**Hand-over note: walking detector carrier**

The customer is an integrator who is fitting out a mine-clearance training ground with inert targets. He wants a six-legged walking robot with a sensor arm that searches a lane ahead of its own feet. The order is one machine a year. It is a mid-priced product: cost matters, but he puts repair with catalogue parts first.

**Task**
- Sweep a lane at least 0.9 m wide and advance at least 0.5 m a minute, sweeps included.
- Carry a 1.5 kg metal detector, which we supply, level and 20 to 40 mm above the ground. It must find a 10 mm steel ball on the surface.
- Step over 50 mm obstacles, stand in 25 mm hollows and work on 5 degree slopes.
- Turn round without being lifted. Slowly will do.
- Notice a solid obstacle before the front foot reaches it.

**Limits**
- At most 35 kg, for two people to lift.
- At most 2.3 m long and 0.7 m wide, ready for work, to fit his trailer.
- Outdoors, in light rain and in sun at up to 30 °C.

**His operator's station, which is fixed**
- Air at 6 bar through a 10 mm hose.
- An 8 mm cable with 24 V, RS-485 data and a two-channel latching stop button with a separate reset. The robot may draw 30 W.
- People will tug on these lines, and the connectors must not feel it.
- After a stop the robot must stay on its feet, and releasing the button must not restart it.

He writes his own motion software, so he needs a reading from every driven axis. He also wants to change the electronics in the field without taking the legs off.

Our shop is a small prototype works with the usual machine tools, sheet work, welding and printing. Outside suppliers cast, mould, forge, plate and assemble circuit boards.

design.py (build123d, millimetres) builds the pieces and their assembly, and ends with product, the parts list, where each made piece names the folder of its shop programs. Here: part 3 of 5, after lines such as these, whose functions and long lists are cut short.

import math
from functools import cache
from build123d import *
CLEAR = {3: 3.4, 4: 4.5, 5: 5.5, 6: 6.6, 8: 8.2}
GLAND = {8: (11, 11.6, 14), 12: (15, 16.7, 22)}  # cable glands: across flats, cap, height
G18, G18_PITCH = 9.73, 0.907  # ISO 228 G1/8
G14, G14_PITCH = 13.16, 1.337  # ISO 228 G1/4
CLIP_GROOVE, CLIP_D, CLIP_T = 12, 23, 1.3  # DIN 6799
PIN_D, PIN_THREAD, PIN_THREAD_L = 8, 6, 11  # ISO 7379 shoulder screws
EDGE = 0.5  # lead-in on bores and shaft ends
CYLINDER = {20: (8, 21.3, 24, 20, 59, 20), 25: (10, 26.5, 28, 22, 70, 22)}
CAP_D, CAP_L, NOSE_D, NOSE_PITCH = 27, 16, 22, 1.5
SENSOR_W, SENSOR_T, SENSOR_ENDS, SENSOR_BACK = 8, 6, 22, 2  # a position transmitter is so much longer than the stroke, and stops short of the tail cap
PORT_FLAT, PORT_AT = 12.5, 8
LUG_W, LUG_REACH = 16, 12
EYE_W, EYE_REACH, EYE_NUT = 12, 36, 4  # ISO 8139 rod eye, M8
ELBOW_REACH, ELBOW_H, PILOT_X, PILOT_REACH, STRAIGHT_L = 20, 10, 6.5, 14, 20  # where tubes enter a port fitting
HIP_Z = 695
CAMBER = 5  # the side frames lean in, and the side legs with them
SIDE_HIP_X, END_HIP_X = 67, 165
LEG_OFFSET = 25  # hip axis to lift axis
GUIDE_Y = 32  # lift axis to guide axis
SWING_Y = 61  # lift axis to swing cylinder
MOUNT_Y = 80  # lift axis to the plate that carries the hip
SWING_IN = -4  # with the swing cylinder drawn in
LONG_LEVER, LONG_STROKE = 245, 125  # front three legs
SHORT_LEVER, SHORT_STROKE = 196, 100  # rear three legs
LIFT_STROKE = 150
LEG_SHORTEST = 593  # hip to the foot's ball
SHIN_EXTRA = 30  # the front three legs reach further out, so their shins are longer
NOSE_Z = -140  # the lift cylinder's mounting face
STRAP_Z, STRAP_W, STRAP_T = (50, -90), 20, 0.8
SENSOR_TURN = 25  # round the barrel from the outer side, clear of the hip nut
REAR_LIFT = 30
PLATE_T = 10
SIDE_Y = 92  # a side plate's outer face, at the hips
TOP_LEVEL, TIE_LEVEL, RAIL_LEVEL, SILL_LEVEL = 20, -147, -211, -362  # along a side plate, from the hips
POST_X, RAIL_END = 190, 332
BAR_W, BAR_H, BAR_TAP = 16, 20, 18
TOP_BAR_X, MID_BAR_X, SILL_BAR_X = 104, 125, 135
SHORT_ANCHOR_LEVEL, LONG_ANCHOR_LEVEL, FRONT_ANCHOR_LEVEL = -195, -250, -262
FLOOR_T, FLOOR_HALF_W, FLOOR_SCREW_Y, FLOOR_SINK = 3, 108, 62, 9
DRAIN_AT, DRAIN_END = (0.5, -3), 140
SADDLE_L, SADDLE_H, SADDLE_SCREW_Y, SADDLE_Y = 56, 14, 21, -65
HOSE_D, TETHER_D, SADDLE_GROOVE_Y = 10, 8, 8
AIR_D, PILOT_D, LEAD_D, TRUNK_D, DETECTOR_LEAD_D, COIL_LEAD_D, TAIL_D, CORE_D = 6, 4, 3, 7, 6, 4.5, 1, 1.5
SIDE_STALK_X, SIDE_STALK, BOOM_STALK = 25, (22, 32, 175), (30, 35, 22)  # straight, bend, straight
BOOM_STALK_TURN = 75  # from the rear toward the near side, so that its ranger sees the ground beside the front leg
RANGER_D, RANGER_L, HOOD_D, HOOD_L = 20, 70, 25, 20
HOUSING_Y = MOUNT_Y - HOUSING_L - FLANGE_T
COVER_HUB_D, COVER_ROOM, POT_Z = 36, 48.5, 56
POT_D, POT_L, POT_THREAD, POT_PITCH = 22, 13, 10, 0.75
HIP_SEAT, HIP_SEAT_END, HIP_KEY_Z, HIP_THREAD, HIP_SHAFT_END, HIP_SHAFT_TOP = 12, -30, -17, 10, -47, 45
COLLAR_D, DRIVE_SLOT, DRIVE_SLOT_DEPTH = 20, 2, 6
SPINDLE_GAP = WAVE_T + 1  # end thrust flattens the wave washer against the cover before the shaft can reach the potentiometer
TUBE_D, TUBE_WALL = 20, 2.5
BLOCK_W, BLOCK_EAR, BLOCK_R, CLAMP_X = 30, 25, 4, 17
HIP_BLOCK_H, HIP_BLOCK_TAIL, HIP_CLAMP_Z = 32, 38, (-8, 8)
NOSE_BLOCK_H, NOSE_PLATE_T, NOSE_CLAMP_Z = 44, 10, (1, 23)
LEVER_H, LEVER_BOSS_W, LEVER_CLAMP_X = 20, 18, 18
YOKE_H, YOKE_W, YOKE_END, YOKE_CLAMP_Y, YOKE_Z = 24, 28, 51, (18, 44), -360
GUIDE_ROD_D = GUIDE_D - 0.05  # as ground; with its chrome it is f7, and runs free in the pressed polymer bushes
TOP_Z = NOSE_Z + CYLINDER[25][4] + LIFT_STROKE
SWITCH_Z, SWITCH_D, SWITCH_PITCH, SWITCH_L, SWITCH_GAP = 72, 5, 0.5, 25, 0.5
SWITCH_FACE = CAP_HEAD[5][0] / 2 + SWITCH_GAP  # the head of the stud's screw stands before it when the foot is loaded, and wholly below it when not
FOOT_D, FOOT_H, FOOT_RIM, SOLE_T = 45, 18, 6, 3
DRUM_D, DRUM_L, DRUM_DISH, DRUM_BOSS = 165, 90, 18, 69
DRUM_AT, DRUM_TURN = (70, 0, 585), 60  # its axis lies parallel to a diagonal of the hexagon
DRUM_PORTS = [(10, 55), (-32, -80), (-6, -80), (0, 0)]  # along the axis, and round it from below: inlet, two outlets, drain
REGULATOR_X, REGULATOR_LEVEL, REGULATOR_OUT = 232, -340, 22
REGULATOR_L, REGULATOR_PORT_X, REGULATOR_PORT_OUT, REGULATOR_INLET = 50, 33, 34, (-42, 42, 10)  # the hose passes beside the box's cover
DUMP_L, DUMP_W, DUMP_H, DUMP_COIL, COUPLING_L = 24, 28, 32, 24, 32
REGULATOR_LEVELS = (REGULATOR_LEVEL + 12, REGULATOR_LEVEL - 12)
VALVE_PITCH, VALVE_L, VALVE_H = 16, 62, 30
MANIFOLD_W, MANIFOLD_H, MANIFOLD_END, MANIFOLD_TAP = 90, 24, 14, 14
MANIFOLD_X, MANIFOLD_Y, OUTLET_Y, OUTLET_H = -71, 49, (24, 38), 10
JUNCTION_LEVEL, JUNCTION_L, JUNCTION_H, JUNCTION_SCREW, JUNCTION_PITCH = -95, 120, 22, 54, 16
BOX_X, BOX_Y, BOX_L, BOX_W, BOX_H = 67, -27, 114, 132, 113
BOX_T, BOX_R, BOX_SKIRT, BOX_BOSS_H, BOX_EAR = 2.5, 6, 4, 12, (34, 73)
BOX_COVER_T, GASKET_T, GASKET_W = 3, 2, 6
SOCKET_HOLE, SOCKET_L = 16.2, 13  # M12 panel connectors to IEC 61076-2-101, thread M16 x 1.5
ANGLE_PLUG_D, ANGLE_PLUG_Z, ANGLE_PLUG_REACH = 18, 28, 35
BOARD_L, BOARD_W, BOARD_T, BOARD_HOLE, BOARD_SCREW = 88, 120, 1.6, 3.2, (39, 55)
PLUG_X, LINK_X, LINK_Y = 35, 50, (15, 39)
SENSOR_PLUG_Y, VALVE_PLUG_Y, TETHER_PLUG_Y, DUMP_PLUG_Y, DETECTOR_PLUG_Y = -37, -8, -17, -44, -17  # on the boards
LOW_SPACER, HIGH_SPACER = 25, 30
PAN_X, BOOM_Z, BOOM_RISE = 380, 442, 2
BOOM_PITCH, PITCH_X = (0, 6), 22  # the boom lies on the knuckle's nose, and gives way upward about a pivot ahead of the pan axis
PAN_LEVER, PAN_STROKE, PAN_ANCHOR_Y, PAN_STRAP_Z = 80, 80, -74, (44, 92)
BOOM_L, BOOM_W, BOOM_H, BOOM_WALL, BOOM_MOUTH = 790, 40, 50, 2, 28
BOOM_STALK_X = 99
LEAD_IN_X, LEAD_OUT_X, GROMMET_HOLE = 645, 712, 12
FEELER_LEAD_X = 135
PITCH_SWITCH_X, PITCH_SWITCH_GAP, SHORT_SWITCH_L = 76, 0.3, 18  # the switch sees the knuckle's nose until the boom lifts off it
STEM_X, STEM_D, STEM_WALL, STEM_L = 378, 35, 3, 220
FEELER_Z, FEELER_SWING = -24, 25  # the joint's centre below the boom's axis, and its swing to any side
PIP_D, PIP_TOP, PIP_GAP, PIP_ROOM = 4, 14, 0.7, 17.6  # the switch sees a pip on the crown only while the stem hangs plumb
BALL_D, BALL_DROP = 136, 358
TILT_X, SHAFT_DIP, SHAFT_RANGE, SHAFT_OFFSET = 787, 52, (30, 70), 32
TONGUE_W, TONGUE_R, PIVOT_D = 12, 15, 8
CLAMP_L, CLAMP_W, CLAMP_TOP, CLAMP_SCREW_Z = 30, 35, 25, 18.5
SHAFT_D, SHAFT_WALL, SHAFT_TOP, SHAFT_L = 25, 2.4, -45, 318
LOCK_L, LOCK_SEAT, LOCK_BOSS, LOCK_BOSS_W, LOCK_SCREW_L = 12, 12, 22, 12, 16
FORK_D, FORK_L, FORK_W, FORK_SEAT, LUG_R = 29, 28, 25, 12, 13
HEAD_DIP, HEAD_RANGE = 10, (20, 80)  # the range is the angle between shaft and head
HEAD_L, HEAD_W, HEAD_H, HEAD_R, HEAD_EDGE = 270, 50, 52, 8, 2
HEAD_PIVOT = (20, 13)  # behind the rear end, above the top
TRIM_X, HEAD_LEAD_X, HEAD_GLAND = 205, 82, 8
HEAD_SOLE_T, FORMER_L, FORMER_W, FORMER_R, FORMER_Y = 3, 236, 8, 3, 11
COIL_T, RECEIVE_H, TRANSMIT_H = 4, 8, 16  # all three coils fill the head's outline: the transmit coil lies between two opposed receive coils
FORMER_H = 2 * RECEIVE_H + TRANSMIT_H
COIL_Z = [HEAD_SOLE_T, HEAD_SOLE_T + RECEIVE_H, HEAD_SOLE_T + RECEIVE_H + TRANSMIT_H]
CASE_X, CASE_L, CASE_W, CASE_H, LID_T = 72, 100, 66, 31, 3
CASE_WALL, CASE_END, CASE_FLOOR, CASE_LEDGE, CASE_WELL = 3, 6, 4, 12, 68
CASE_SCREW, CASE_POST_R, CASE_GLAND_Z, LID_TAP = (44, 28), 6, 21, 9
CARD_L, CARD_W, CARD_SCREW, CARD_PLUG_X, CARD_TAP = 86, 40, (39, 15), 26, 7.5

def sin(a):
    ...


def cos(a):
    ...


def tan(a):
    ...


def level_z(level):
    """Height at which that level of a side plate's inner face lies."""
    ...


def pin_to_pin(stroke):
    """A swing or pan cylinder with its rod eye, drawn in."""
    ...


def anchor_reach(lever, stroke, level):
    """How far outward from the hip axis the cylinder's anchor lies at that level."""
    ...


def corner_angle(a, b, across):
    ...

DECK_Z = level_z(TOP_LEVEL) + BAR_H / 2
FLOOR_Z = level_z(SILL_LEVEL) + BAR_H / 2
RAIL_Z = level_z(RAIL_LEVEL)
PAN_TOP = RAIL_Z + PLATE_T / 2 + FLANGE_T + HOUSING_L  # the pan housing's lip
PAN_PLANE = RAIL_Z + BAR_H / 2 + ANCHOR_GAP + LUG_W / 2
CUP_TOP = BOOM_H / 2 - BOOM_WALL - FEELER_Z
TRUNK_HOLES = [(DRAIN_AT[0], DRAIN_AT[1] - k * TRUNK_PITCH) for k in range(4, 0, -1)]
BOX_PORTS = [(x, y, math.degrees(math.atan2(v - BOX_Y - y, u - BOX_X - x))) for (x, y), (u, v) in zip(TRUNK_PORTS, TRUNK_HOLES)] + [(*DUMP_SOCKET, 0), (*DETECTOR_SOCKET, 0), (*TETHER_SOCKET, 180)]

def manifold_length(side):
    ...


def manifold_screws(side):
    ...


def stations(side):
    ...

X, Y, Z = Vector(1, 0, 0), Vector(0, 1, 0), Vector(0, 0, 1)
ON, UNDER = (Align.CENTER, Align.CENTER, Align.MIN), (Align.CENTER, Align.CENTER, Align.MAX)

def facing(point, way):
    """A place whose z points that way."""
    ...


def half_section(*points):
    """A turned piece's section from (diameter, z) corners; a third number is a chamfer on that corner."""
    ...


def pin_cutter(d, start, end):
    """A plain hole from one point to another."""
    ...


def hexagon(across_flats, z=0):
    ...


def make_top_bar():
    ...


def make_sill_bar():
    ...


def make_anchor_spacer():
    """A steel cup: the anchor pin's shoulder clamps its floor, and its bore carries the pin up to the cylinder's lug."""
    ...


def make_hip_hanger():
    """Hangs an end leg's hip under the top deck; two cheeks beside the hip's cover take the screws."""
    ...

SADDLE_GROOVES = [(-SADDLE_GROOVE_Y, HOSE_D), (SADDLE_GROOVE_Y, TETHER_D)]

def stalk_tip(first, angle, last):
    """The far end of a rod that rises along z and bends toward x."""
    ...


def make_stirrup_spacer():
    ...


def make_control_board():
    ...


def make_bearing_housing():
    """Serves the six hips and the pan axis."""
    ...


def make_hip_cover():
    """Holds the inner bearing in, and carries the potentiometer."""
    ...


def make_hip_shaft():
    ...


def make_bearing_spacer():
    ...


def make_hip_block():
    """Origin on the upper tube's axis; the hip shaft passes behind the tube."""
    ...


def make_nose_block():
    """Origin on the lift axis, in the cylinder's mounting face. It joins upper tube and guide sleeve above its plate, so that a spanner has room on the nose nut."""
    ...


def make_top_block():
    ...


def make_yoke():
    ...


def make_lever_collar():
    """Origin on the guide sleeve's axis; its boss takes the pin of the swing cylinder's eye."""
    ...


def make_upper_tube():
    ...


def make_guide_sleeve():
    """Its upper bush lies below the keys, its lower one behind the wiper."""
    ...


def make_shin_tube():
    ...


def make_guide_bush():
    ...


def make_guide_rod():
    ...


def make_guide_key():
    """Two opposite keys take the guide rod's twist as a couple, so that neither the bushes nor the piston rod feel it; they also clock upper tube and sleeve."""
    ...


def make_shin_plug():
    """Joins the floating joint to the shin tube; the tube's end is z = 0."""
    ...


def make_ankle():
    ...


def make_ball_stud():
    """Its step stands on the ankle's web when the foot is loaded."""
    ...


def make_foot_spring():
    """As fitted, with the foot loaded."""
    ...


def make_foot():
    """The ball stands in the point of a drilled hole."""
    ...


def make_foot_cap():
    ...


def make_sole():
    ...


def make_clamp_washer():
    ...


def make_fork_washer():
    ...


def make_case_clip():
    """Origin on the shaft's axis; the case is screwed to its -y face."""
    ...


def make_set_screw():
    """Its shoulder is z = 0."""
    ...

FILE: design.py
def make_e_clip():
    with BuildPart() as clip:
        with BuildSketch():
            Circle(CLIP_D / 2)
            Circle(CLIP_GROOVE / 2, mode=Mode.SUBTRACT)
            Polygon((0, -5.2), (CLIP_D / 2, -5.2), (CLIP_D / 2, 5.2), (0, 5.2), align=None, mode=Mode.SUBTRACT)
        extrude(amount=CLIP_T)
    return clip.part


def make_potentiometer():
    """In the hip's coordinates; its lead leaves the back."""
    with BuildPart() as pot:
        revolve(half_section((6.1, POT_Z - 7), (POT_THREAD, POT_Z - 7), (POT_THREAD, POT_Z), (POT_D, POT_Z), (POT_D, POT_Z + POT_L, 1), (0, POT_Z + POT_L), (0, POT_Z + 9.1),
                             (16.2, POT_Z + 9.1), (16.2, POT_Z + 2.9), (6.1, POT_Z + 2.9)), Axis.Z)
    return pot.part


def make_potentiometer_shaft():
    """Its blade is free to slide in the hip shaft's slot."""
    shoulder = HIP_SHAFT_TOP + SPINDLE_GAP
    with BuildPart() as shaft:
        revolve(half_section((0, shoulder), (6, shoulder), (6, POT_Z + 3), (16, POT_Z + 3), (16, POT_Z + 9), (0, POT_Z + 9)), Axis.Z)
        with Locations((0, 0, shoulder)):
            Box(5.6, DRIVE_SLOT - 0.02, DRIVE_SLOT_DEPTH, align=UNDER)
    return shaft.part


def body_length(bore, stroke):
    return CYLINDER[bore][4] + stroke


def cylinder_ports(bore, stroke, side=X):
    """Nose port and tail port, with z out of each; a lift cylinder's tail port is in its end."""
    end = body_length(bore, stroke)
    radial = lambda z: Plane(side * PORT_FLAT + Z * z, x_dir=Z.cross(side), z_dir=side).location
    return [radial(PORT_AT), Pos(0, 0, end) if bore == 25 else radial(end - PORT_AT)]


@cache
def cylinder_barrel(bore, stroke, side=(1, 0, 0)):
    """The nose's shoulder is z = 0, and the rod comes out downward."""
    rod, barrel, _, _, _, nose = CYLINDER[bore]
    end = body_length(bore, stroke)
    with BuildPart() as made:
        revolve(half_section((rod + 0.05, -nose), (NOSE_D, -nose, 1), (NOSE_D, 0), (CAP_D, 0, EDGE), (CAP_D, CAP_L), (barrel, CAP_L), (barrel, end - CAP_L), (CAP_D, end - CAP_L), (CAP_D, end, EDGE),
                             (0, end), (0, end - CAP_L), (bore, end - CAP_L), (bore, CAP_L), (rod + 0.05, CAP_L)), Axis.Z)
        if bore == 20:
            with BuildSketch(Plane.XZ.offset(0.1 - LUG_W / 2)):
                with Locations((0, end + LUG_REACH)):
                    Circle(9)
                    Rectangle(18, LUG_REACH, align=(Align.CENTER, Align.MAX))
                    Circle(PIN_D / 2, mode=Mode.SUBTRACT)
            extrude(amount=LUG_W - 0.2)
        with Locations(*cylinder_ports(bore, stroke, Vector(side))):
            Cylinder(7.5, 3, align=ON, mode=Mode.SUBTRACT)
            Cylinder(G18 / 2, 6, align=UNDER, mode=Mode.SUBTRACT)
    return made.part


@cache
def cylinder_rod(bore, stroke):
    """Rod and piston, drawn in."""
    rod, _, reach, thread, _, _ = CYLINDER[bore]
    tip, front, back = -reach - thread, CAP_L + stroke, body_length(bore, stroke) - CAP_L
    with BuildPart() as made:
        revolve(half_section((0, tip), (rod, tip, 0.8), (rod, front), (bore - 0.1, front), (bore - 0.1, back), (0, back)), Axis.Z)
    return made.part


def make_rod_eye():
    """Origin at the eye, which turns about y."""
    with BuildPart() as eye:
        with BuildSketch(Plane.XZ):
            Circle(12)
        extrude(amount=4.5, both=True)
        add(pin_cutter(13, (0, 0.1 - EYE_W / 2, 0), (0, EYE_W / 2 - 0.1, 0)))
        revolve(half_section((0, 9), (9, 9), (12.5, 16), (12.5, EYE_REACH), (0, EYE_REACH)), Axis.Z)
        extrude(hexagon(13, EYE_REACH), -6)
        add(pin_cutter(PIN_D, (0, -EYE_W, 0), (0, EYE_W, 0)), mode=Mode.SUBTRACT)
        with Locations((0, 0, EYE_REACH)):
            Hole(8 / 2, 18)
    return eye.part


@cache
def elbow(thread, tube, knob=0, pilots=False):
    """A push-in elbow that screws in along -z and takes its tube from +y."""
    body = thread + 3
    with BuildPart() as made:
        revolve(half_section((0, -5), (thread, -5), (thread, 0), (body, 0), (body, 17, 1), (0, 17)), Axis.Z)
        add(pin_cutter(tube + 3.5, (0, 0, ELBOW_H), (0, ELBOW_REACH, ELBOW_H)))
        if knob:
            Cylinder(3, 17 + knob, align=ON)
        for x in (-PILOT_X, PILOT_X) if pilots else ():
            add(pin_cutter(PILOT_D + 2, (x, -3, ELBOW_H), (x, PILOT_REACH, ELBOW_H)))
            add(pin_cutter(PILOT_D, (x, PILOT_REACH - 5, ELBOW_H), (x, ELBOW_REACH, ELBOW_H)), mode=Mode.SUBTRACT)
        add(pin_cutter(tube, (0, ELBOW_REACH - 10, ELBOW_H), (0, ELBOW_REACH, ELBOW_H)), mode=Mode.SUBTRACT)
    return made.part


def make_inlet_fitting():
    with BuildPart() as made:
        revolve(half_section((0, -5), (G14, -5), (G14, 0), (HOSE_D + 5, 0), (HOSE_D + 5, STRAIGHT_L, 1), (0, STRAIGHT_L)), Axis.Z)
        extrude(hexagon(17), 6)
        with Locations((0, 0, STRAIGHT_L)):
            Hole(HOSE_D / 2, 10)
    return made.part


def make_air_coupling():
    """Plug and socket, coupled; the socket stays on the hose and shuts it."""
    with BuildPart() as made:
        revolve(half_section((0, -5), (G14, -5), (G14, 0), (11, 0), (11, 7), (18, 7, 1), (18, 21, 1), (HOSE_D + 5, 21), (HOSE_D + 5, COUPLING_L, 1), (0, COUPLING_L)), Axis.Z)
        extrude(hexagon(14), 5)
        with Locations((0, 0, COUPLING_L)):
            Hole(HOSE_D / 2, 10)
    return made.part


def make_panel_socket():
    with BuildPart() as made:
        revolve(half_section((0, -8), (16, -8), (16, 0), (12, 0), (12, SOCKET_L, EDGE), (0, SOCKET_L)), Axis.Z)
        extrude(hexagon(19), 4)
    return made.part


@cache
def angle_plug(cable_d):
    """In its socket's coordinates; the cable leaves along +x. Only its coupling nut turns."""
    top = ANGLE_PLUG_Z + ANGLE_PLUG_D / 2
    with BuildPart() as made:
        revolve(half_section((12, 5), (15, 5, EDGE), (15, 17), (ANGLE_PLUG_D, 17, 1), (ANGLE_PLUG_D, top, 1), (0, top), (0, SOCKET_L), (12, SOCKET_L)), Axis.Z)
        add(pin_cutter(ANGLE_PLUG_D - 3, (0, 0, ANGLE_PLUG_Z), (ANGLE_PLUG_REACH, 0, ANGLE_PLUG_Z)))
        add(pin_cutter(cable_d, (ANGLE_PLUG_REACH - 10, 0, ANGLE_PLUG_Z), (ANGLE_PLUG_REACH, 0, ANGLE_PLUG_Z)), mode=Mode.SUBTRACT)
    return made.part


@cache
def position_sensor(bore, stroke):
    """Lies along a barrel, in the barrel's coordinates, and reads the piston's magnet over the whole stroke."""
    with BuildPart() as sensor:
        with Locations((CYLINDER[bore][1] / 2, 0, body_length(bore, stroke) - CAP_L - SENSOR_BACK)):
            Box(SENSOR_T, SENSOR_W, stroke + SENSOR_ENDS, align=(Align.MIN, Align.CENTER, Align.MAX))
    return sensor.part


@cache
def sensor_strap(bore):
    """Drawn round a barrel and the sensor on it."""
    r = CYLINDER[bore][1] / 2
    corner = Vector(r + SENSOR_T, SENSOR_W / 2)
    leaves = math.degrees(math.atan2(corner.Y, corner.X) + math.acos(r / corner.length))
    with BuildPart() as strap:
        with BuildSketch(Plane.XY.offset(-STRAP_W / 2)) as loop:
            with BuildLine():
                arc = CenterArc((0, 0), r, leaves, 360 - 2 * leaves)
                Polyline(arc @ 1, (corner.X, -corner.Y), corner, arc @ 0)
            inner = make_face()
            offset(amount=STRAP_T)
            add(inner, mode=Mode.SUBTRACT)
        extrude(amount=STRAP_W)
    return strap.part


def proximity_switch(length):
    """Its face is z = 0; it is set by its thread and locked by a nut."""
    with BuildPart() as switch:
        Cylinder(SWITCH_D / 2, length, align=ON)
    return switch.part


def drum_ports():
    """In the receiver's coordinates, where y points down."""
    return [Plane((DRUM_D / 2 + 2) * Vector(sin(a), cos(a)) + Z * s, x_dir=Z, z_dir=(sin(a), cos(a), 0)).location for s, a in DRUM_PORTS]


def make_receiver():
    r, half, wall = DRUM_D / 2, DRUM_L / 2, 2
    with BuildPart() as drum:
        for inset, mode in ((0, Mode.ADD), (wall, Mode.SUBTRACT)):
            with BuildSketch(Plane.XZ) as section:
                with BuildLine():
                    rim, crown = (r - inset, half + 6 - inset), (0, half + DRUM_DISH - inset)
                    TangentArc(crown, rim, tangent=(1, 0))
                    Line(rim, (rim[0], -rim[1]))
                    TangentArc((0, -crown[1]), (rim[0], -rim[1]), tangent=(1, 0))
                    Line((0, -crown[1]), crown)
                make_face()
                fillet(section.vertices().group_by(Axis.X)[-1], 9 - inset)
            revolve(axis=Axis.Z, mode=mode)
        with Locations((0, 0, DRUM_BOSS), facing((0, 0, -DRUM_BOSS), -Z)):
            Cylinder(10, 16, align=UNDER)
            Cylinder(3, 13, align=UNDER, mode=Mode.SUBTRACT)
        with Locations(*drum_ports()):
            Cylinder(10, 8, align=UNDER)
            Cylinder(G14 / 2, 9, align=UNDER, mode=Mode.SUBTRACT)
    return drum.part


INLET, OUTLET = facing(REGULATOR_INLET, -X), facing((REGULATOR_PORT_X, -ELBOW_REACH, REGULATOR_PORT_OUT), -Y)  # the inlet looks back under the body, the outlet up
DUMP_PORT, DUMP_LEAD = facing((REGULATOR_L / 2, 0, REGULATOR_PORT_OUT), X), facing((REGULATOR_L / 2 + 2, 0, REGULATOR_PORT_OUT + DUMP_W), -X)


def make_regulator():
    """x along the robot, y down, z off the side plate; its ear is screwed to the front post."""
    ear, low, high = POST_X - REGULATOR_X, *sorted(level - REGULATOR_LEVEL for level in REGULATOR_LEVELS)
    with BuildPart() as unit:
        with BuildSketch():
            RectangleRounded(REGULATOR_L, 42, 5)
        extrude(amount=2 * REGULATOR_OUT)
        with Locations((ear - 9, 0)):
            Box(-ear, high - low + 14, 9, align=(Align.MIN, Align.CENTER, Align.MIN))
        with Locations(facing((0, 0, REGULATOR_OUT), -Y)):
            add(Solid.revolve(half_section((0, -42), (36, -42, 9), (36, 0), (32, 0), (32, 40, 3), (0, 40)), 360, Axis.Z))
        add(pin_cutter(13, (-REGULATOR_PORT_X, 0, REGULATOR_PORT_OUT), (0, 0, REGULATOR_PORT_OUT)))
        add(pin_cutter(14, (-REGULATOR_PORT_X, -8, REGULATOR_PORT_OUT - 2), (-REGULATOR_PORT_X, *REGULATOR_INLET[1:])))
        with Locations(INLET):
            Cylinder(9, 18, align=UNDER)
        with Locations(INLET, DUMP_PORT):
            Cylinder(G14 / 2, 6, align=UNDER, mode=Mode.SUBTRACT)
        with Locations((ear, low), (ear, high)):
            Hole(5 / 2)
    return unit.part


def make_dump_valve():
    """Screwed into the regulator's outlet, in the regulator's coordinates."""
    with BuildPart() as valve:
        with Locations(((REGULATOR_L + DUMP_L) / 2, 0, REGULATOR_PORT_OUT)):
            Box(DUMP_L, DUMP_H, DUMP_W)
            Box(DUMP_L - 4, DUMP_COIL, DUMP_W / 2 + DUMP_COIL, align=ON)
            with Locations(facing((0, DUMP_H / 2, 0), Y)):  # silencer
                Cone(6, 4.5, 20, align=ON)
        with Locations(DUMP_PORT):
            Cylinder(G14 / 2, 5, align=UNDER)
        with Locations(OUTLET):
            Cylinder(7.5, ELBOW_REACH, align=UNDER)
            Cylinder(HOSE_D / 2, 6, align=UNDER, mode=Mode.SUBTRACT)
    return valve.part


def manifold_points(side):
    """The supply's and the multipole plug's mouths, and the two outlets of each station."""
    end = (manifold_length(side) - MANIFOLD_END) / 2
    outlets = [[Vector(x, -side * y, MANIFOLD_H + OUTLET_H) for y in OUTLET_Y] for x in stations(side)]
    return Vector(end, -side * 32, MANIFOLD_H + OUTLET_H), Vector(-end, side * 10, MANIFOLD_H + 16), outlets


@cache
def manifold(side):
    supply, plug, outlets = manifold_points(side)
    with BuildPart() as base:
        Box(manifold_length(side), MANIFOLD_W, MANIFOLD_H, align=ON)
        for mouth, tube in [(supply, HOSE_D)] + [(mouth, AIR_D) for pair in outlets for mouth in pair]:
            with Locations(mouth):
                Cylinder(tube / 2 + 2, OUTLET_H, align=UNDER)
                Cylinder(tube / 2, OUTLET_H, align=UNDER, mode=Mode.SUBTRACT)
        with Locations((supply.X, -side * 12, MANIFOLD_H), (supply.X, side * 34, MANIFOLD_H)):  # silencers
            Cone(6, 4.5, 20, align=ON)
        with Locations(plug):
            Box(MANIFOLD_END - 2, 42, 16, align=UNDER)
        with Locations(*manifold_screws(side)):
            Cylinder(5 / 2, MANIFOLD_TAP, align=ON, mode=Mode.SUBTRACT)
    return base.part


def make_valve():
    """A spool body between two solenoids."""
    with BuildPart() as valve:
        Box(VALVE_PITCH - 1, VALVE_L, VALVE_H - 8, align=ON)
        with Locations((0, 9 - VALVE_L / 2), (0, VALVE_L / 2 - 9)):
            Box(VALVE_PITCH - 1, 18, VALVE_H, align=ON)
        chamfer(valve.edges().filter_by(Axis.X).group_by(Axis.Z)[-1], 1.5)
    return valve.part

JUNCTION_SOCKETS = [(x, (k - 2.5) * JUNCTION_PITCH, JUNCTION_H) for k in range(5, -1, -1) for x in (-6, 6)]
ANALOGUE_SOCKETS = 8  # the upper ones reach the controller's converter; the rest are for switches
JUNCTION_TRUNK = (0, -JUNCTION_L / 2 - 10, 6)


def make_sensor_junction():
    """Twelve sensor plugs face +z, and the trunk cable leaves the lower end."""
    with BuildPart() as junction:
        with BuildSketch():
            RectangleRounded(26, JUNCTION_L, 3)
        extrude(amount=10)
        with Locations(*JUNCTION_SOCKETS):
            Cylinder(4.5, JUNCTION_H - 10, align=UNDER)
        add(pin_cutter(TRUNK_D + 3, (0, 2 - JUNCTION_L / 2, JUNCTION_TRUNK[2]), JUNCTION_TRUNK))
        with Locations((0, -JUNCTION_SCREW), (0, JUNCTION_SCREW)):
            Hole(CLEAR[4] / 2)
    return junction.part


def make_ranger():
    with BuildPart() as ranger:
        revolve(half_section((0, -8), (5, -8), (5, 0), (RANGER_D, 0, 3), (RANGER_D, RANGER_L, EDGE), (RANGER_D - 4, RANGER_L), (RANGER_D - 4, RANGER_L - 1), (0, RANGER_L - 1)), Axis.Z)
    return ranger.part


@cache
def grommet(wall):
    with BuildPart() as bush:
        revolve(half_section((8, -2), (16, -2, 1), (16, 0), (GROMMET_HOLE, 0), (GROMMET_HOLE, wall), (14, wall), (GROMMET_HOLE, wall + 2), (8, wall + 2)), Axis.Z)
    return bush.part


def make_drain_cock():
    with BuildPart() as cock:
        revolve(half_section((0, -26), (8, -26), (8, -20), (15, -20, 1), (15, -6, 1), (10, -6), (10, 0), (6, 0), (6, -8), (0, -8)), Axis.Z)
        with Locations((0, 0, -13)):
            Box(26, 4, 7)
    return cock.part


@cache
def coil(height):
    """A self-supporting winding round both formers."""
    with BuildPart() as winding:
        with BuildSketch():
            for grown, mode in ((2 * COIL_T, Mode.ADD), (0.2, Mode.SUBTRACT)):
                RectangleRounded(FORMER_L + grown, 2 * FORMER_Y + FORMER_W + grown, FORMER_R + grown / 2, mode=mode)
        extrude(amount=height)
    return winding.part


# ================================================================ where things stand
TO_Y = Rot(-90, 0, 0)  # turns a piece's z onto y
FLIP = Rot(180, 0, 0)


def spot(place, x=0, y=0, z=0):
    return (place * Pos(x, y, z)).position


def way(place, x=0, y=0, z=0):
    return (spot(place, x, y, z) - place.position).normalized()


def inward(side):
    return Vector(0, -side * cos(CAMBER), -sin(CAMBER))


def on_side(side, x, level, depth=0):
    """A point of the near (-1) or far (1) side plate, that deep behind its outer face."""
    return Vector(x, side * (SIDE_Y - level * sin(CAMBER)), HIP_Z + level * cos(CAMBER)) + inward(side) * depth


def outside(side, x, level):
    return facing(on_side(side, x, level), -inward(side))


def inside(side, x, level, depth=PLATE_T):
    """A place on a side plate's inner face, with y up the plate."""
    return Plane(on_side(side, x, level, depth), x_dir=X * side, z_dir=inward(side)).location


class Ram:
    """A swing or pan cylinder between its anchor and its pin; y is the axis of both. A port fitting's tube points to the anchor, unless it is turned."""

    def __init__(self, anchor, pin, axis, stroke, ports_to, turns, side=(1, 0, 0)):
        back = (anchor - pin).normalized()
        across = axis.cross(back)
        across = across if across.dot(ports_to) >= 0 else -across
        self.anchor, self.pin, self.axis, self.stroke, self.side = anchor, pin, axis, stroke, side
        self.run = (anchor - pin).length - pin_to_pin(stroke)
        self.barrel = Plane(anchor, x_dir=across, z_dir=back).location * Pos(0, 0, -body_length(20, stroke) - LUG_REACH)
        self.rod = self.barrel * Pos(0, 0, -self.run)
        self.nut = self.rod * Pos(0, 0, -CYLINDER[20][2] - EYE_NUT)
        self.eye = self.nut * Pos(0, 0, -EYE_REACH)
        self.ports = [self.barrel * port * Rot(0, 0, turn) for port, turn in zip(cylinder_ports(20, stroke, Vector(side)), turns)]


class Leg:
    """mount: on the hip axis, at the plate that carries it, with y toward that plate. out: the way along x in which the leg swings outward."""

    def __init__(self, name, side, mount, out, swing, lever, stroke, level, ports_to, run=None):
        self.name, self.side, self.out, self.swing, self.lever, self.level = name, side, out, swing, lever, level
        self.hip = mount * Pos(0, -MOUNT_Y, 0)
        self.extra = SHIN_EXTRA * (lever == LONG_LEVER)
        self.shortest = LEG_SHORTEST + self.extra
        self.end = abs(mount.position.X) > POST_X / 2
        self.housing = self.hip * Pos(0, HOUSING_Y, 0) * TO_Y * Rot(0, 0, 45 * self.end)
        self.upper = self.upper_at(swing)
        self.run = self.run_to_ground(swing) if run is None else run
        self.lower = self.upper * Pos(0, 0, -self.run)
        self.ankle = self.lower * Pos(0, 0, -self.shortest) * Rot(0, 0, 90 - 90 * out)
        self.foot = Pos(self.ankle.position)
        self.block = self.upper * Pos(0, GUIDE_Y, 0) * Rot(0, 90 - 90 * out, 0)
        self.shaft = self.block * Pos(-LEG_OFFSET, HOUSING_Y - GUIDE_Y, 0) * TO_Y * Rot(0, 0, -90)
        self.cylinder = self.upper * Pos(0, 0, NOSE_Z)
        self.barrel = self.cylinder * Rot(0, 0, 90 if self.end else 90 - 90 * out)  # the ports look toward the middle; an end leg's look aside
        nose, tail = cylinder_ports(25, LIFT_STROKE, -X)
        self.ports = [self.barrel * nose, self.barrel * tail * Rot(0, 0, 90)]
        self.sensor = self.cylinder * Rot(0, 0, -90 - SENSOR_TURN * out)
        reach = anchor_reach(lever, stroke, level)
        self.anchor = self.hip * Pos(out * reach, MOUNT_Y, level) * Rot(90, 0, 0)
        self.pin = self.upper * Pos(0, SWING_Y - EYE_W / 2, -lever) * TO_Y
        self.ram = Ram(spot(self.hip, out * reach, SWING_Y, level), spot(self.upper, 0, SWING_Y, -lever), way(self.hip, y=1), stroke, ports_to, (0, 180))
        arm, base = math.hypot(lever, LEG_OFFSET), math.hypot(reach, level)
        self.swing_out = SWING_IN + corner_angle(arm, base, pin_to_pin(stroke) + stroke) - corner_angle(arm, base, pin_to_pin(stroke))

    def upper_at(self, swing):
        return self.hip * Rot(0, -self.out * swing, 0) * Pos(self.out * LEG_OFFSET, 0, 0)

    def run_to_ground(self, swing):
        upper = self.upper_at(swing)
        return (upper.position.Z - FOOT_H) / way(upper, z=1).Z - self.shortest

    def swing_to(self, reach):
        """The swing that sets the foot on the ground that far outward from the hip."""
        drop = (self.hip.position.Z - FOOT_H) / way(self.hip, z=1).Z
        return math.degrees(math.atan2(reach, drop) - math.asin(LEG_OFFSET / math.hypot(reach, drop)))


def side_mount(side, x):
    return Pos(x, side * SIDE_Y, HIP_Z) * Rot(0, 0, 90 + 90 * side) * Rot(-CAMBER, 0, 0)


def end_mount(end):
    return Rot(0, 0, 90 - 90 * end) * Pos(END_HIP_X, MOUNT_Y, HIP_Z)


LONG, SHORT = (LONG_LEVER, LONG_STROKE), (SHORT_LEVER, SHORT_STROKE)
LEGS = [
    Leg("front", 1, end_mount(1), 1, 22, *LONG, level_z(FRONT_ANCHOR_LEVEL) - HIP_Z, Z),
    Leg("near front", -1, side_mount(-1, SIDE_HIP_X), 1, 0.5, *LONG, LONG_ANCHOR_LEVEL, -Z),
    Leg("far front", 1, side_mount(1, SIDE_HIP_X), -1, 3, *LONG, LONG_ANCHOR_LEVEL, -Z),
    Leg("rear", -1, end_mount(-1), 1, 10.5, *SHORT, RAIL_Z - HIP_Z, Z, REAR_LIFT),
    Leg("near rear", -1, side_mount(-1, -SIDE_HIP_X), -1, 1, *SHORT, SHORT_ANCHOR_LEVEL, Z),
    Leg("far rear", 1, side_mount(1, -SIDE_HIP_X), 1, 0, *SHORT, SHORT_ANCHOR_LEVEL, Z),
]
SIDES = (-1, 1)

PAN = Pos(PAN_X, 0, BOOM_Z)
PAN_HOUSING = Pos(PAN_X, 0, PAN_TOP) * FLIP
PAN_RAM = Ram(Vector(MID_BAR_X, PAN_ANCHOR_Y, PAN_PLANE), Vector(PAN_X, -PAN_LEVER, PAN_PLANE), Z, PAN_STROKE, -Y, (0, 0), (0, 1, 0))
PAN_SENSOR = PAN_RAM.barrel * Rot(0, 0, 20)
PAN_PIN = Pos(PAN_X, -PAN_LEVER, PAN_PLANE + EYE_W / 2) * FLIP
PIVOT = PAN * Pos(PITCH_X, 0, 0)
BOOM = PIVOT * Rot(0, -BOOM_RISE, 0) * Pos(-PITCH_X, 0, 0)
CUP = BOOM * Pos(STEM_X, 0, FEELER_Z)
FEELER = Pos(CUP.position)
BALL = FEELER * Pos(0, 0, -BALL_DROP)
BOOM_STALK_AT = BOOM * Pos(BOOM_STALK_X, 0, -BOOM_H / 2) * Rot(0, 0, BOOM_STALK_TURN) * Rot(0, 180, 0)
SIDE_STALK_AT = Plane(on_side(-1, SIDE_STALK_X, TIE_LEVEL), x_dir=(0, -sin(CAMBER), -cos(CAMBER)), z_dir=-inward(-1)).location
RANGERS = [SIDE_STALK_AT * stalk_tip(*SIDE_STALK), BOOM_STALK_AT * stalk_tip(*BOOM_STALK)]
TILT = BOOM * Pos(TILT_X, 0, 0)
CLAMP = TILT * Rot(0, SHAFT_DIP + BOOM_RISE, 0)
SHAFT = CLAMP * Pos(0, 0, SHAFT_OFFSET)
CASE = SHAFT * Pos(CASE_X, -CLAMP_W / 2, 0) * Rot(90, 0, 0)
LOCK = SHAFT * Pos(SHAFT_TOP + SHAFT_L, 0, 0) * Rot(0, -90, 0)
FORK = SHAFT * Pos(SHAFT_TOP + SHAFT_L + LOCK_L + FORK_L, 0, 0)
LUG = FORK * Rot(0, HEAD_DIP - SHAFT_DIP, 0)
HEAD = LUG * Pos(HEAD_L / 2 - HEAD_PIVOT[0], 0, -HEAD_PIVOT[1] - HEAD_H)
DRUM = Plane(DRUM_AT, x_dir=(sin(DRUM_TURN), -cos(DRUM_TURN), 0), z_dir=(cos(DRUM_TURN), sin(DRUM_TURN), 0)).location
DRUM_FITTINGS = [DRUM * port * Rot(0, 0, turn) for port, turn in zip(drum_ports(), (0, 0, 0, 139))]
STIRRUP = Pos(*DRUM_AT[:2], DECK_Z - BAR_H) * Rot(0, 0, DRUM_TURN) * FLIP
REGULATOR = Plane(on_side(-1, REGULATOR_X, REGULATOR_LEVEL, PLATE_T), x_dir=X, z_dir=inward(-1)).location
MANIFOLDS = {side: Pos(MANIFOLD_X, side * MANIFOLD_Y, FLOOR_Z + FLOOR_T) for side in SIDES}
JUNCTIONS = {side: inside(side, -SIDE_HIP_X, JUNCTION_LEVEL) for side in SIDES}
BOX = Pos(BOX_X, BOX_Y, FLOOR_Z + FLOOR_T)
BOX_COVER = BOX * Pos(0, 0, -BOX_SKIRT - GASKET_T)  # its upper face
SOCKETS = [BOX_COVER * Pos(x, y, -BOX_COVER_T) * Rot(0, 0, heading) * FLIP for x, y, heading in BOX_PORTS]
BOARDS = [BOX_COVER * Pos(0, 0, LOW_SPACER + k * (HIGH_SPACER + BOARD_T)) for k in range(3)]
SADDLE = Pos(-SILL_BAR_X, SADDLE_Y, FLOOR_Z - BAR_H)
HOUSINGS = [leg.housing for leg in LEGS] + [PAN_HOUSING]
SHAFTS = [leg.shaft for leg in LEGS] + [PAN_HOUSING]
RAMS = [leg.ram for leg in LEGS] + [PAN_RAM]
BAR_SEATS = [(x, TOP_LEVEL) for x in (-TOP_BAR_X, TOP_BAR_X)] + [(x, SILL_LEVEL) for x in (-SILL_BAR_X, SILL_BAR_X)]


def clamp_screws(leg):
    """The seven M5 screws of a leg's slit clamps: hip block, nose block, lever collar, yoke."""
    face = GUIDE_Y - BLOCK_W / 2
    return [*[leg.block * facing((CLAMP_X, -BLOCK_W / 2, z), -Y) for z in HIP_CLAMP_Z], *[leg.cylinder * facing((-CLAMP_X, face + BLOCK_W, z), Y) for z in NOSE_CLAMP_Z],
            leg.upper * facing((-LEVER_CLAMP_X, face, -leg.lever), -Y), *[leg.lower * facing((YOKE_W / 2, y, YOKE_Z + YOKE_H / 2), X) for y in YOKE_CLAMP_Y]]


def set_screws(leg):
    """The five that place a leg's clamps: hip block, nose block, lever collar, and the yoke on shin and guide rod."""
    r, yoke = TUBE_D / 2, YOKE_Z + YOKE_H / 2
    return [leg.block * facing((0, r, 0), Y), leg.cylinder * facing((0, GUIDE_Y + r, NOSE_CLAMP_Z[0]), Y), leg.upper * facing((r, GUIDE_Y, -leg.lever), X),
            leg.lower * facing((r, 0, yoke), X), leg.lower * facing((GUIDE_ROD_D / 2, GUIDE_Y, yoke), X)]


def friction_washers(place):
    return [place * facing((0, s * TONGUE_W / 2, 0), Y * s) for s in SIDES]


ANCHORS = [leg.anchor for leg in LEGS] + [Pos(MID_BAR_X, PAN_ANCHOR_Y, RAIL_Z + BAR_H / 2)]
LEVER_PINS = [leg.pin for leg in LEGS] + [PAN_PIN]
FEELER_SWITCH = CUP * Pos(0, 0, PIP_TOP + PIP_GAP)
PITCH_SWITCH = BOOM * Pos(PITCH_SWITCH_X, 0, BOOM_H / 2 - BOOM_WALL + PITCH_SWITCH_GAP)
GROMMETS = [BOOM * Pos(x, 0, -BOOM_H / 2) for x in (FEELER_LEAD_X, LEAD_IN_X)] + [BOOM * Pos(LEAD_OUT_X, 0, BOOM_H / 2) * FLIP]
DRAIN_COCK = Pos(0, 12, DRAIN_END)
CASE_GLANDS = [CASE * facing((s * CASE_L / 2, 0, CASE_GLAND_Z), X * s) for s in SIDES]


# ================================================================ tubes and leads
BLUE_TUBE, BLACK_TUBE, BLACK_LEAD, GREY_LEAD = "#4f7fc4 plastic", "#1c1c20 plastic", "black rubber", "#b9b6b0 plastic"
TETHER_WAY = [(-930, -436, 11), (-802, -333, 11), (-717, -202, 11), (-579, -105, 25), (-362, -67, 80), (-245, -74, 125), (-222, -76, 195), (-218, -72, 250)]
TETHER_TURNS = 8
BOOM_LOOP = [(55, -28, -25), (104, -36, -72), (180, 10, -165), (290, 25, -200), (430, 25, -165), (560, 12, -115), (LEAD_IN_X, 0, -70)]
FRONT_BIGHT = [(-12, 0, 190), (-12, -21, 190), (-12, -21, 130), (-33, -21, 130), (-33, -21, 190)]  # on the front shin; it pays out as the leg swings and runs out
COIL_BIGHT = [(185, -38, 0), (185, 0, -32), (122, 32, -18), (122, 32, 18), (200, 6, 18), (250, 0, 19)]  # a loose turn behind the shaft pays out as the telescope is drawn
TRAY_Z = 468  # between the box and the middle bar
PLUG_Z = BOARD_T + 5  # where a lead enters a plug on a board


def on(body, place, *points):
    return [(body, spot(place, *point)) for point in points]


def fixed(*points):
    return [("frame", Vector(point)) for point in points]


def cable(d, finish, corners, gentle=5):
    """A tube or lead that runs from corner to corner, with each corner rounded to so many diameters."""
    spots = [point for _, point in corners]
    runs = [b - a for a, b in zip(spots, spots[1:])]
    wants = [0] + [gentle * d * tan(a.get_angle(b) / 2) for a, b in zip(runs, runs[1:])] + [0]
    shares = [min(1, run.length / (a + b)) if a + b else 1 for run, a, b in zip(runs, wants, wants[1:])]
    through = [[corners[0][0], spots[0], runs[0].normalized()]]
    for k in range(1, len(runs)):
        for run, sign in ((runs[k - 1], -1), (runs[k], 1)):
            through.append([corners[k][0], spots[k] + run.normalized() * sign * wants[k] * min(shares[k - 1], shares[k]), run.normalized()])
    through.append([corners[-1][0], spots[-1], runs[-1].normalized()])
    apart = [b for a, b in zip(through, through[1:-1]) if min((b[1] - a[1]).length, (b[1] - through[-1][1]).length) > 1]
    return {"d": d, "finish": finish, "through": [through[0], *apart, through[-1]]}


def joined(*lengths):
    """One line from lengths of which each begins where the last one ends."""
    return {**lengths[0], "through": [point for length in lengths[:-1] for point in length["through"][:-1]] + lengths[-1]["through"]}


def from_elbow(body, place, straight):
    return on(body, place, (0, ELBOW_REACH, ELBOW_H), (0, ELBOW_REACH + straight, ELBOW_H))


def to_outlet(side, station, k, z):
    """Comes down from that height into one of the two outlets of a valve."""
    mouth = spot(MANIFOLDS[side], *manifold_points(side)[2][station][k])
    return fixed((mouth.X, mouth.Y, z), mouth)


def behind(side, x, level, depth):
    return fixed(on_side(side, x, level, PLATE_T + depth))


def along_leg(leg, *points):
    """Points beside a lift cylinder: out of its ports, across them, and up from the hip."""
    return [(f"{leg.name} leg", spot(leg.barrel, -out, across * leg.out, z - NOSE_Z)) for out, across, z in points]


def off_leg(leg, k):
    """Where the kth line of a leg leaves it near the hip, and the way that it takes into the frame."""
    if leg.name == "front":
        return -12 - 5 * k, fixed((140, -30 + 4 * (k % 2), 684 - 2 * k))
    if leg.name == "rear":
        return -45 - 7 * k, []
    return -40 - 7 * k, behind(leg.side, math.copysign(8, leg.hip.position.X) - 14, -40 - 7 * k, 22)


def lift_tubes():
    tubes = []
    for leg, side, station in zip(LEGS, (1, -1, 1, -1, -1, 1), (4, 3, 3, 1, 2, 2)):
        top, bottom, out = TOP_Z + ELBOW_H, NOSE_Z + PORT_AT, PORT_FLAT + ELBOW_H
        for k, start in enumerate((((ELBOW_REACH, 0, top), (44, 0, top)), ((out, 0, bottom + ELBOW_REACH),))):
            z, way_in = off_leg(leg, k)
            height = 680 if leg.name == "front" else HIP_Z + z - 10
            tubes.append(cable(AIR_D, BLUE_TUBE, along_leg(leg, *start, (start[-1][0], 0, z)) + way_in + to_outlet(side, station, k, height)))
        for y in (-PILOT_X, PILOT_X):  # each check valve is opened by the other's line
            beside = y / 2 - 7
            tubes.append(cable(PILOT_D, BLUE_TUBE, along_leg(leg, (PILOT_REACH, y, top), (31, y, top), (31, beside, 20), (31, beside, -50), (out, y, -100), (out, y, bottom + PILOT_REACH))))
    return tubes


def swing_tubes():
    """For each swing or pan cylinder: terminal, station, and the ways from its nose and its tail."""
    ways = {
        "front": (1, 1, (25, [(-70, 42, 475)], 465), (24, [(-26, 18, 458)], 452)),
        "near front": (-1, 0, (85, [], 425), (26, [], 425)),
        "far front": (1, 0, (99, [], 424), (23, [], 430)),
        "rear": (-1, 4, (32, [], 505), (40, [], 505)),
        "near rear": (-1, 5, (24, [(30, -70, 522)], 512), (62, [(38, -76, 528), (5, -40, 520)], 502)),
        "far rear": (1, 5, (24, [(32, 78, 506), (-25, 58, 490)], 465), (62, [(40, 74, 500), (-20, 54, 480)], 450)),
        "pan": (1, 6, (24, [(165, -92, 535), (96, -88, 524), (94, -52, 482), (94, 30, 480), (10, 34, 478)], 450), (22, [(102, -48, 490), (102, 40, 490), (10, 44, 488)], 440)),
    }
    tubes = [cable(AIR_D, BLACK_TUBE, from_elbow(f"{name} barrel", port, straight) + fixed(*way_in) + to_outlet(side, station, k, z))
             for ram, (name, (side, station, *ends)) in zip(RAMS, ways.items()) for k, (port, (straight, way_in, z)) in enumerate(zip(ram.ports, ends))]
    return tubes + [cable(PILOT_D, BLACK_TUBE, [(f"{leg.name} barrel", spot(port, s * x, PILOT_REACH, ELBOW_H)) for port, s in zip(leg.ram.ports, SIDES)])
                    for leg in LEGS for x in (-PILOT_X, PILOT_X)]


def tether(phase, d, finish, corners):
    """One strand of the twisted tether, from the operator's end through the saddle and on."""
    centre, steps = Edge.make_spline([Vector(point) for point in TETHER_WAY]), 4 * TETHER_TURNS
    through = []
    for k in range(steps + 1):
        ahead = centre % (k / steps)
        out = Z.cross(ahead).normalized().rotate(Axis((0, 0, 0), ahead), phase + 90 * k) * (HOSE_D + TETHER_D + 2) / 4
        through.append(["frame", centre @ (k / steps) + out, (ahead + ahead.cross(out) * (k < steps) * 2 * math.pi * TETHER_TURNS / centre.length).normalized()])
    last = through[-1]
    return joined({"d": d, "finish": finish, "through": through}, cable(d, finish, fixed(last[1], last[1] + last[2] * 40) + corners))


def through_saddle(k):
    y, d = SADDLE_GROOVES[k]
    return on("frame", SADDLE, (-42, y, (EDGE - d) / 2), (35, y, (EDGE - d) / 2))


def into_plug(k, straight):
    """Into the kth angled plug under the box."""
    return on("frame", SOCKETS[k], (ANGLE_PLUG_REACH + straight, 0, ANGLE_PLUG_Z), (ANGLE_PLUG_REACH, 0, ANGLE_PLUG_Z))


def box_cores():
    """From each socket, under the stack and up its side to a plug on a board. They are laid flat and tied to the spacers before the stack goes in."""
    ends = [(1, -1, SENSOR_PLUG_Y), (1, -1, VALVE_PLUG_Y), (2, -1, VALVE_PLUG_Y), (2, -1, SENSOR_PLUG_Y), (0, 1, DUMP_PLUG_Y), (2, 1, DETECTOR_PLUG_Y), (0, 1, TETHER_PLUG_Y)]
    lines = []
    for socket, (x, y, _), (board, wall, plug_y) in zip(SOCKETS, BOX_PORTS, ends):
        edge, under = wall * (BOARD_L / 2 + 3 + 2 * board), LOW_SPACER / 2 + 2 * board
        lines.append(cable(CORE_D, GREY_LEAD, on("frame", socket, (0, 0, -8)) + on("frame", BOX_COVER, (x, y, under), (edge, plug_y, under))
                           + on("frame", BOARDS[board], (edge, plug_y, PLUG_Z), (wall * PLUG_X, plug_y, PLUG_Z))))
    return lines


def supply_lines():
    outlet = REGULATOR * OUTLET
    lines = [tether(180, HOSE_D, "#4d6488 plastic", through_saddle(0) + on("frame", REGULATOR * INLET, (0, 0, COUPLING_L + 190), (0, 0, COUPLING_L))),
             tether(0, TETHER_D, "#dfe4e6 plastic", through_saddle(1) + into_plug(6, 70)),
             cable(PILOT_D, BLACK_LEAD, on("frame", REGULATOR * DUMP_LEAD, (0, 0, 0), (0, 0, 55)) + into_plug(4, 35)),
             cable(HOSE_D, BLACK_TUBE, on("frame", outlet, (0, 0, 0), (0, 0, 62)) + fixed((205, -56, 474)) + on("frame", DRUM_FITTINGS[0], (0, 0, STRAIGHT_L + 18), (0, 0, STRAIGHT_L))),
             cable(AIR_D, "#8f8c84 plastic", from_elbow("frame", DRUM_FITTINGS[3], 53) + fixed((*DRAIN_AT, 430), (*DRAIN_AT, 300)) + on("frame", DRAIN_COCK, (0, 0, 30), (0, 0, 0)))]
    for side, fitting in zip(SIDES, DRUM_FITTINGS[1:3]):
        supply = MANIFOLDS[side] * Pos(manifold_points(side)[0])
        lines.append(cable(HOSE_D, BLACK_TUBE, from_elbow("frame", fitting, 25) + on("frame", supply, (0, 0, 40), (0, 0, 0))))
    return lines


def trunk_cables():
    """Each control board serves one valve terminal and one sensor distributor."""
    lines = []
    for k, side in enumerate(SIDES):
        plug, trunk = MANIFOLDS[side] * Pos(manifold_points(side)[1]), JUNCTIONS[side] * Pos(JUNCTION_TRUNK)
        down = on("frame", trunk, (0, 0, 0), (0, -18, 0)) + (fixed((-67, -86, 470)) if side < 0 else fixed((-64, 40, 486), (-64, -10, 455)))
        over = on("frame", plug, (0, 0, 0), (0, 0, 28 if side < 0 else 60)) + (fixed((-140, -44, 445)) if side > 0 else [])
        for port, start in zip((0, 1) if side < 0 else (3, 2), (down, over)):
            end, height = into_plug(port, 0)[-1], 414 if side < 0 else 448
            lines.append(cable(TRUNK_D, BLACK_LEAD, start + fixed((-50, TRUNK_HOLES[port][1], height)) * (port < 2) + fixed((*TRUNK_HOLES[port], height), (*TRUNK_HOLES[port], end[1].Z)) + [end], 3.5))
        rise = (k + 1) * (HIGH_SPACER + BOARD_T)
        lines.append(cable(PILOT_D, BLACK_LEAD, on("frame", BOARDS[0], (PLUG_X, LINK_Y[k], PLUG_Z), (LINK_X, LINK_Y[k], PLUG_Z), (LINK_X, sum(LINK_Y) / 2, PLUG_Z + rise), (PLUG_X, sum(LINK_Y) / 2, PLUG_Z + rise))))
    return lines


def sensor_leads():
    """Each leg's sensors go to the side whose controller works its valves."""
    free = {(side, switch): JUNCTION_SOCKETS[ANALOGUE_SOCKETS:] if switch else JUNCTION_SOCKETS[:ANALOGUE_SOCKETS] for side in SIDES for switch in (False, True)}

    def lead(side, corners, switch=False, finish=BLACK_LEAD):
        x, y, z = free[side, switch].pop(0)
        return cable(LEAD_D, finish, corners + on("frame", JUNCTIONS[side], (x, y, z + 16), (x, y, z)))

    def from_pot(leg, straight=14):
        return on("frame", leg.housing, (0, 0, POT_Z + POT_L), (0, 0, POT_Z + POT_L + straight))

    def from_sensor(body, place, bore, z, then):
        r = CYLINDER[bore][1] / 2 + SENSOR_T
        return on(body, place, (r, 0, z), (r + 12, 0, z), (r + 12, 0, then))

    def from_foot(leg, straight=13):
        tip = -SWITCH_FACE - SWITCH_L
        return on(f"{leg.name} shin", leg.ankle, (tip, 0, SWITCH_Z), (tip - straight, 0, SWITCH_Z), (tip - straight, 0, SWITCH_Z + 30), (-TUBE_D / 2 - 2, 0, SWITCH_Z + 70))

    front, near_front, far_front, rear, near_rear, far_rear = LEGS
    leads = [lead(leg.side, from_pot(leg)) for leg in (near_rear, far_rear)]
    leads += [lead(leg.side, from_pot(leg, 22) + fixed((-20, leg.side * 35, 680))) for leg in (near_front, far_front)]
    leads += [lead(1, from_pot(front) + fixed((125, 125, 670), (100, 104, 660), (20, 104, 655), (-30, 60, 640))), lead(-1, from_pot(rear) + fixed((-120, -125, 665), (-100, -60, 630)))]
    for leg in LEGS:
        start = from_sensor(f"{leg.name} leg", leg.sensor, 25, 15 - NOSE_Z, (-22 if leg is front else -45) - NOSE_Z)
        leads.append(lead(leg.side, start + off_leg(leg, 2)[1] + (fixed((-25, -28, 678)) if leg is front else [])))
        if leg is not front:
            z, way_in = off_leg(leg, 4)
            tie, bight = leg.shortest + YOKE_Z - 6, 24 + (LIFT_STROKE - leg.run) / 2  # a bight under the yoke pays out the rest of the stroke
            beside, turns = -TUBE_D / 2 - 2, ((-33, tie), (-33, tie - bight), (-54, tie - bight), (-54, tie))  # the rear leg's hangs sideways, clear of the sill and the floor
            up_shin = on(f"{leg.name} shin", leg.ankle, (beside, 0, tie), *[(beside, off, height) if leg is rear else (off, 0, height) for off, height in turns])
            leads.append(lead(leg.side, from_foot(leg) + up_shin + along_leg(leg, (45, -8, -150), (36, -8, z)) + way_in, True))
    near_way = lambda y: fixed((160, y, TRAY_Z), (0, y, TRAY_Z), (-30, -88, 500), (-35, -70, 545))
    far_way = fixed((160, -70, TRAY_Z), (125, -40, TRAY_Z), (20, 20, TRAY_Z), (-25, 35, 520))
    leads.append(lead(1, from_foot(front) + on("front shin", front.ankle, *FRONT_BIGHT) + fixed((300, -95, 400), (205, -80, 455)) + far_way, True, GREY_LEAD))
    off_boom = on("boom", BOOM, (70, -28, -66)) + fixed((330, -40, 372), (235, -50, 440))
    leads.append(lead(-1, on("boom", RANGERS[1], (0, RANGER_D / 2 - 1, 1), (4, 14, -14)) + off_boom + near_way(-80)))
    leads.append(lead(-1, on("frame", RANGERS[0], (RANGER_D / 2 - 2, 0, 1), (9, 0, -30), (9, 0, -150)) + behind(-1, 4, TIE_LEVEL + 14, -25) + behind(-1, -10, TIE_LEVEL + 14, 30)))
    leads.append(lead(1, from_sensor("pan barrel", PAN_SENSOR, 20, 110, 150) + fixed((104, -88, 524), (100, -50, 486), (100, 36, 486), (10, 40, 486), (-25, 45, 530))))
    over_boom = on("boom", PITCH_SWITCH, (0, 0, SHORT_SWITCH_L), (0, 0, SHORT_SWITCH_L + 12), (-8, 26, SHORT_SWITCH_L + 12)) + on("boom", BOOM, (62, 26, -45))
    leads.append(lead(1, over_boom + off_boom + far_way, True))
    under_roof = CUP_TOP - 2
    in_boom = on("boom", FEELER_SWITCH, (0, 0, SHORT_SWITCH_L)) + on("boom", CUP, (0, 0, under_roof)) + on("boom", BOOM, (FEELER_LEAD_X, 0, FEELER_Z + under_roof), (FEELER_LEAD_X, 0, -55))
    return leads + [lead(-1, in_boom + off_boom + near_way(-85), True)]


def detector_leads():
    tip, mouth = GLAND[12][2], BOOM_H / 2 + 5
    slack = into_plug(5, 45)[::-1] + fixed((330, -44, 440)) + on("boom", BOOM, *BOOM_LOOP, (LEAD_IN_X, 0, -mouth))
    inside_boom = on("boom", BOOM, (LEAD_IN_X, 0, -mouth), (LEAD_IN_X, 0, 0), (LEAD_OUT_X, 0, 0), (LEAD_OUT_X, 0, mouth))
    arch = on("boom", BOOM, (LEAD_OUT_X, 0, mouth), (LEAD_OUT_X, 0, 85)) + on("shaft", CASE_GLANDS[0], (0, 0, tip + 60), (0, 0, -8))
    link = joined(cable(DETECTOR_LEAD_D, GREY_LEAD, slack, 25), cable(DETECTOR_LEAD_D, GREY_LEAD, inside_boom, 3.5), cable(DETECTOR_LEAD_D, GREY_LEAD, arch, 8))
    link["through"].append(["shaft", spot(CASE, 4 - CARD_PLUG_X, 0, CASE_LEDGE + PLUG_Z), way(CASE, x=1)])
    splice = (HEAD_PIVOT[0] - HEAD_L / 2 + HEAD_LEAD_X, 0, HEAD_SOLE_T + FORMER_H + 3)
    coil_lead = on("shaft", CASE, (CARD_PLUG_X, 0, CASE_LEDGE + PLUG_Z)) + on("shaft", CASE_GLANDS[1], (0, 0, -10), (0, 0, tip + 14))
    coil_lead += on("shaft", SHAFT, *COIL_BIGHT) + on("head", LUG, (HEAD_LEAD_X, 0, 22)) + on("head", HEAD, splice)
    levels = [z + height / 2 for z, height in zip(COIL_Z, (RECEIVE_H, TRANSMIT_H, RECEIVE_H))]  # two wires and a screen to each coil, between the formers
    tails = [cable(TAIL_D, "copper", on("head", HEAD, splice, (splice[0] - 10, y, splice[2]), (splice[0] - 30, y, z), (-FORMER_L / 2, y, z))) for z in levels for y in (-COIL_T, 0, COIL_T)]
    return [link, cable(COIL_LEAD_D, "#b08f80 plastic", coil_lead), *tails]


def all_cables():
    return lift_tubes() + swing_tubes() + supply_lines() + trunk_cables() + box_cores() + sensor_leads() + detector_leads()


if __name__ == "__main__":
    top_bar, sill_bar, hanger, anchor_spacer, stirrup_spacer = make_top_bar(), make_sill_bar(), make_hip_hanger(), make_anchor_spacer(), make_stirrup_spacer()
    housing, hip_cover, hip_shaft, bearing_spacer, e_clip = make_bearing_housing(), make_hip_cover(), make_hip_shaft(), make_bearing_spacer(), make_e_clip()
    pot, pot_shaft, hip_block, nose_block, top_block = make_potentiometer(), make_potentiometer_shaft(), make_hip_block(), make_nose_block(), make_top_block()
    lever_collar, yoke, upper_tube, sleeve, bush = make_lever_collar(), make_yoke(), make_upper_tube(), make_guide_sleeve(), make_guide_bush()

    guide_rod, shin_plug, shin_tube, ankle, ball_stud = make_guide_rod(), make_shin_plug(), make_shin_tube(), make_ankle(), make_ball_stud()
    foot_spring, switch, foot, foot_cap, sole = make_foot_spring(), proximity_switch(SWITCH_L), make_foot(), make_foot_cap(), make_sole()
    rod_eye, valve, junction, control_board, ranger = make_rod_eye(), make_valve(), make_sensor_junction(), make_control_board(), make_ranger()
    clamp_washer, fork_washer, case_clip, set_screw, guide_key = make_clamp_washer(), make_fork_washer(), make_case_clip(), make_set_screw(), make_guide_key()
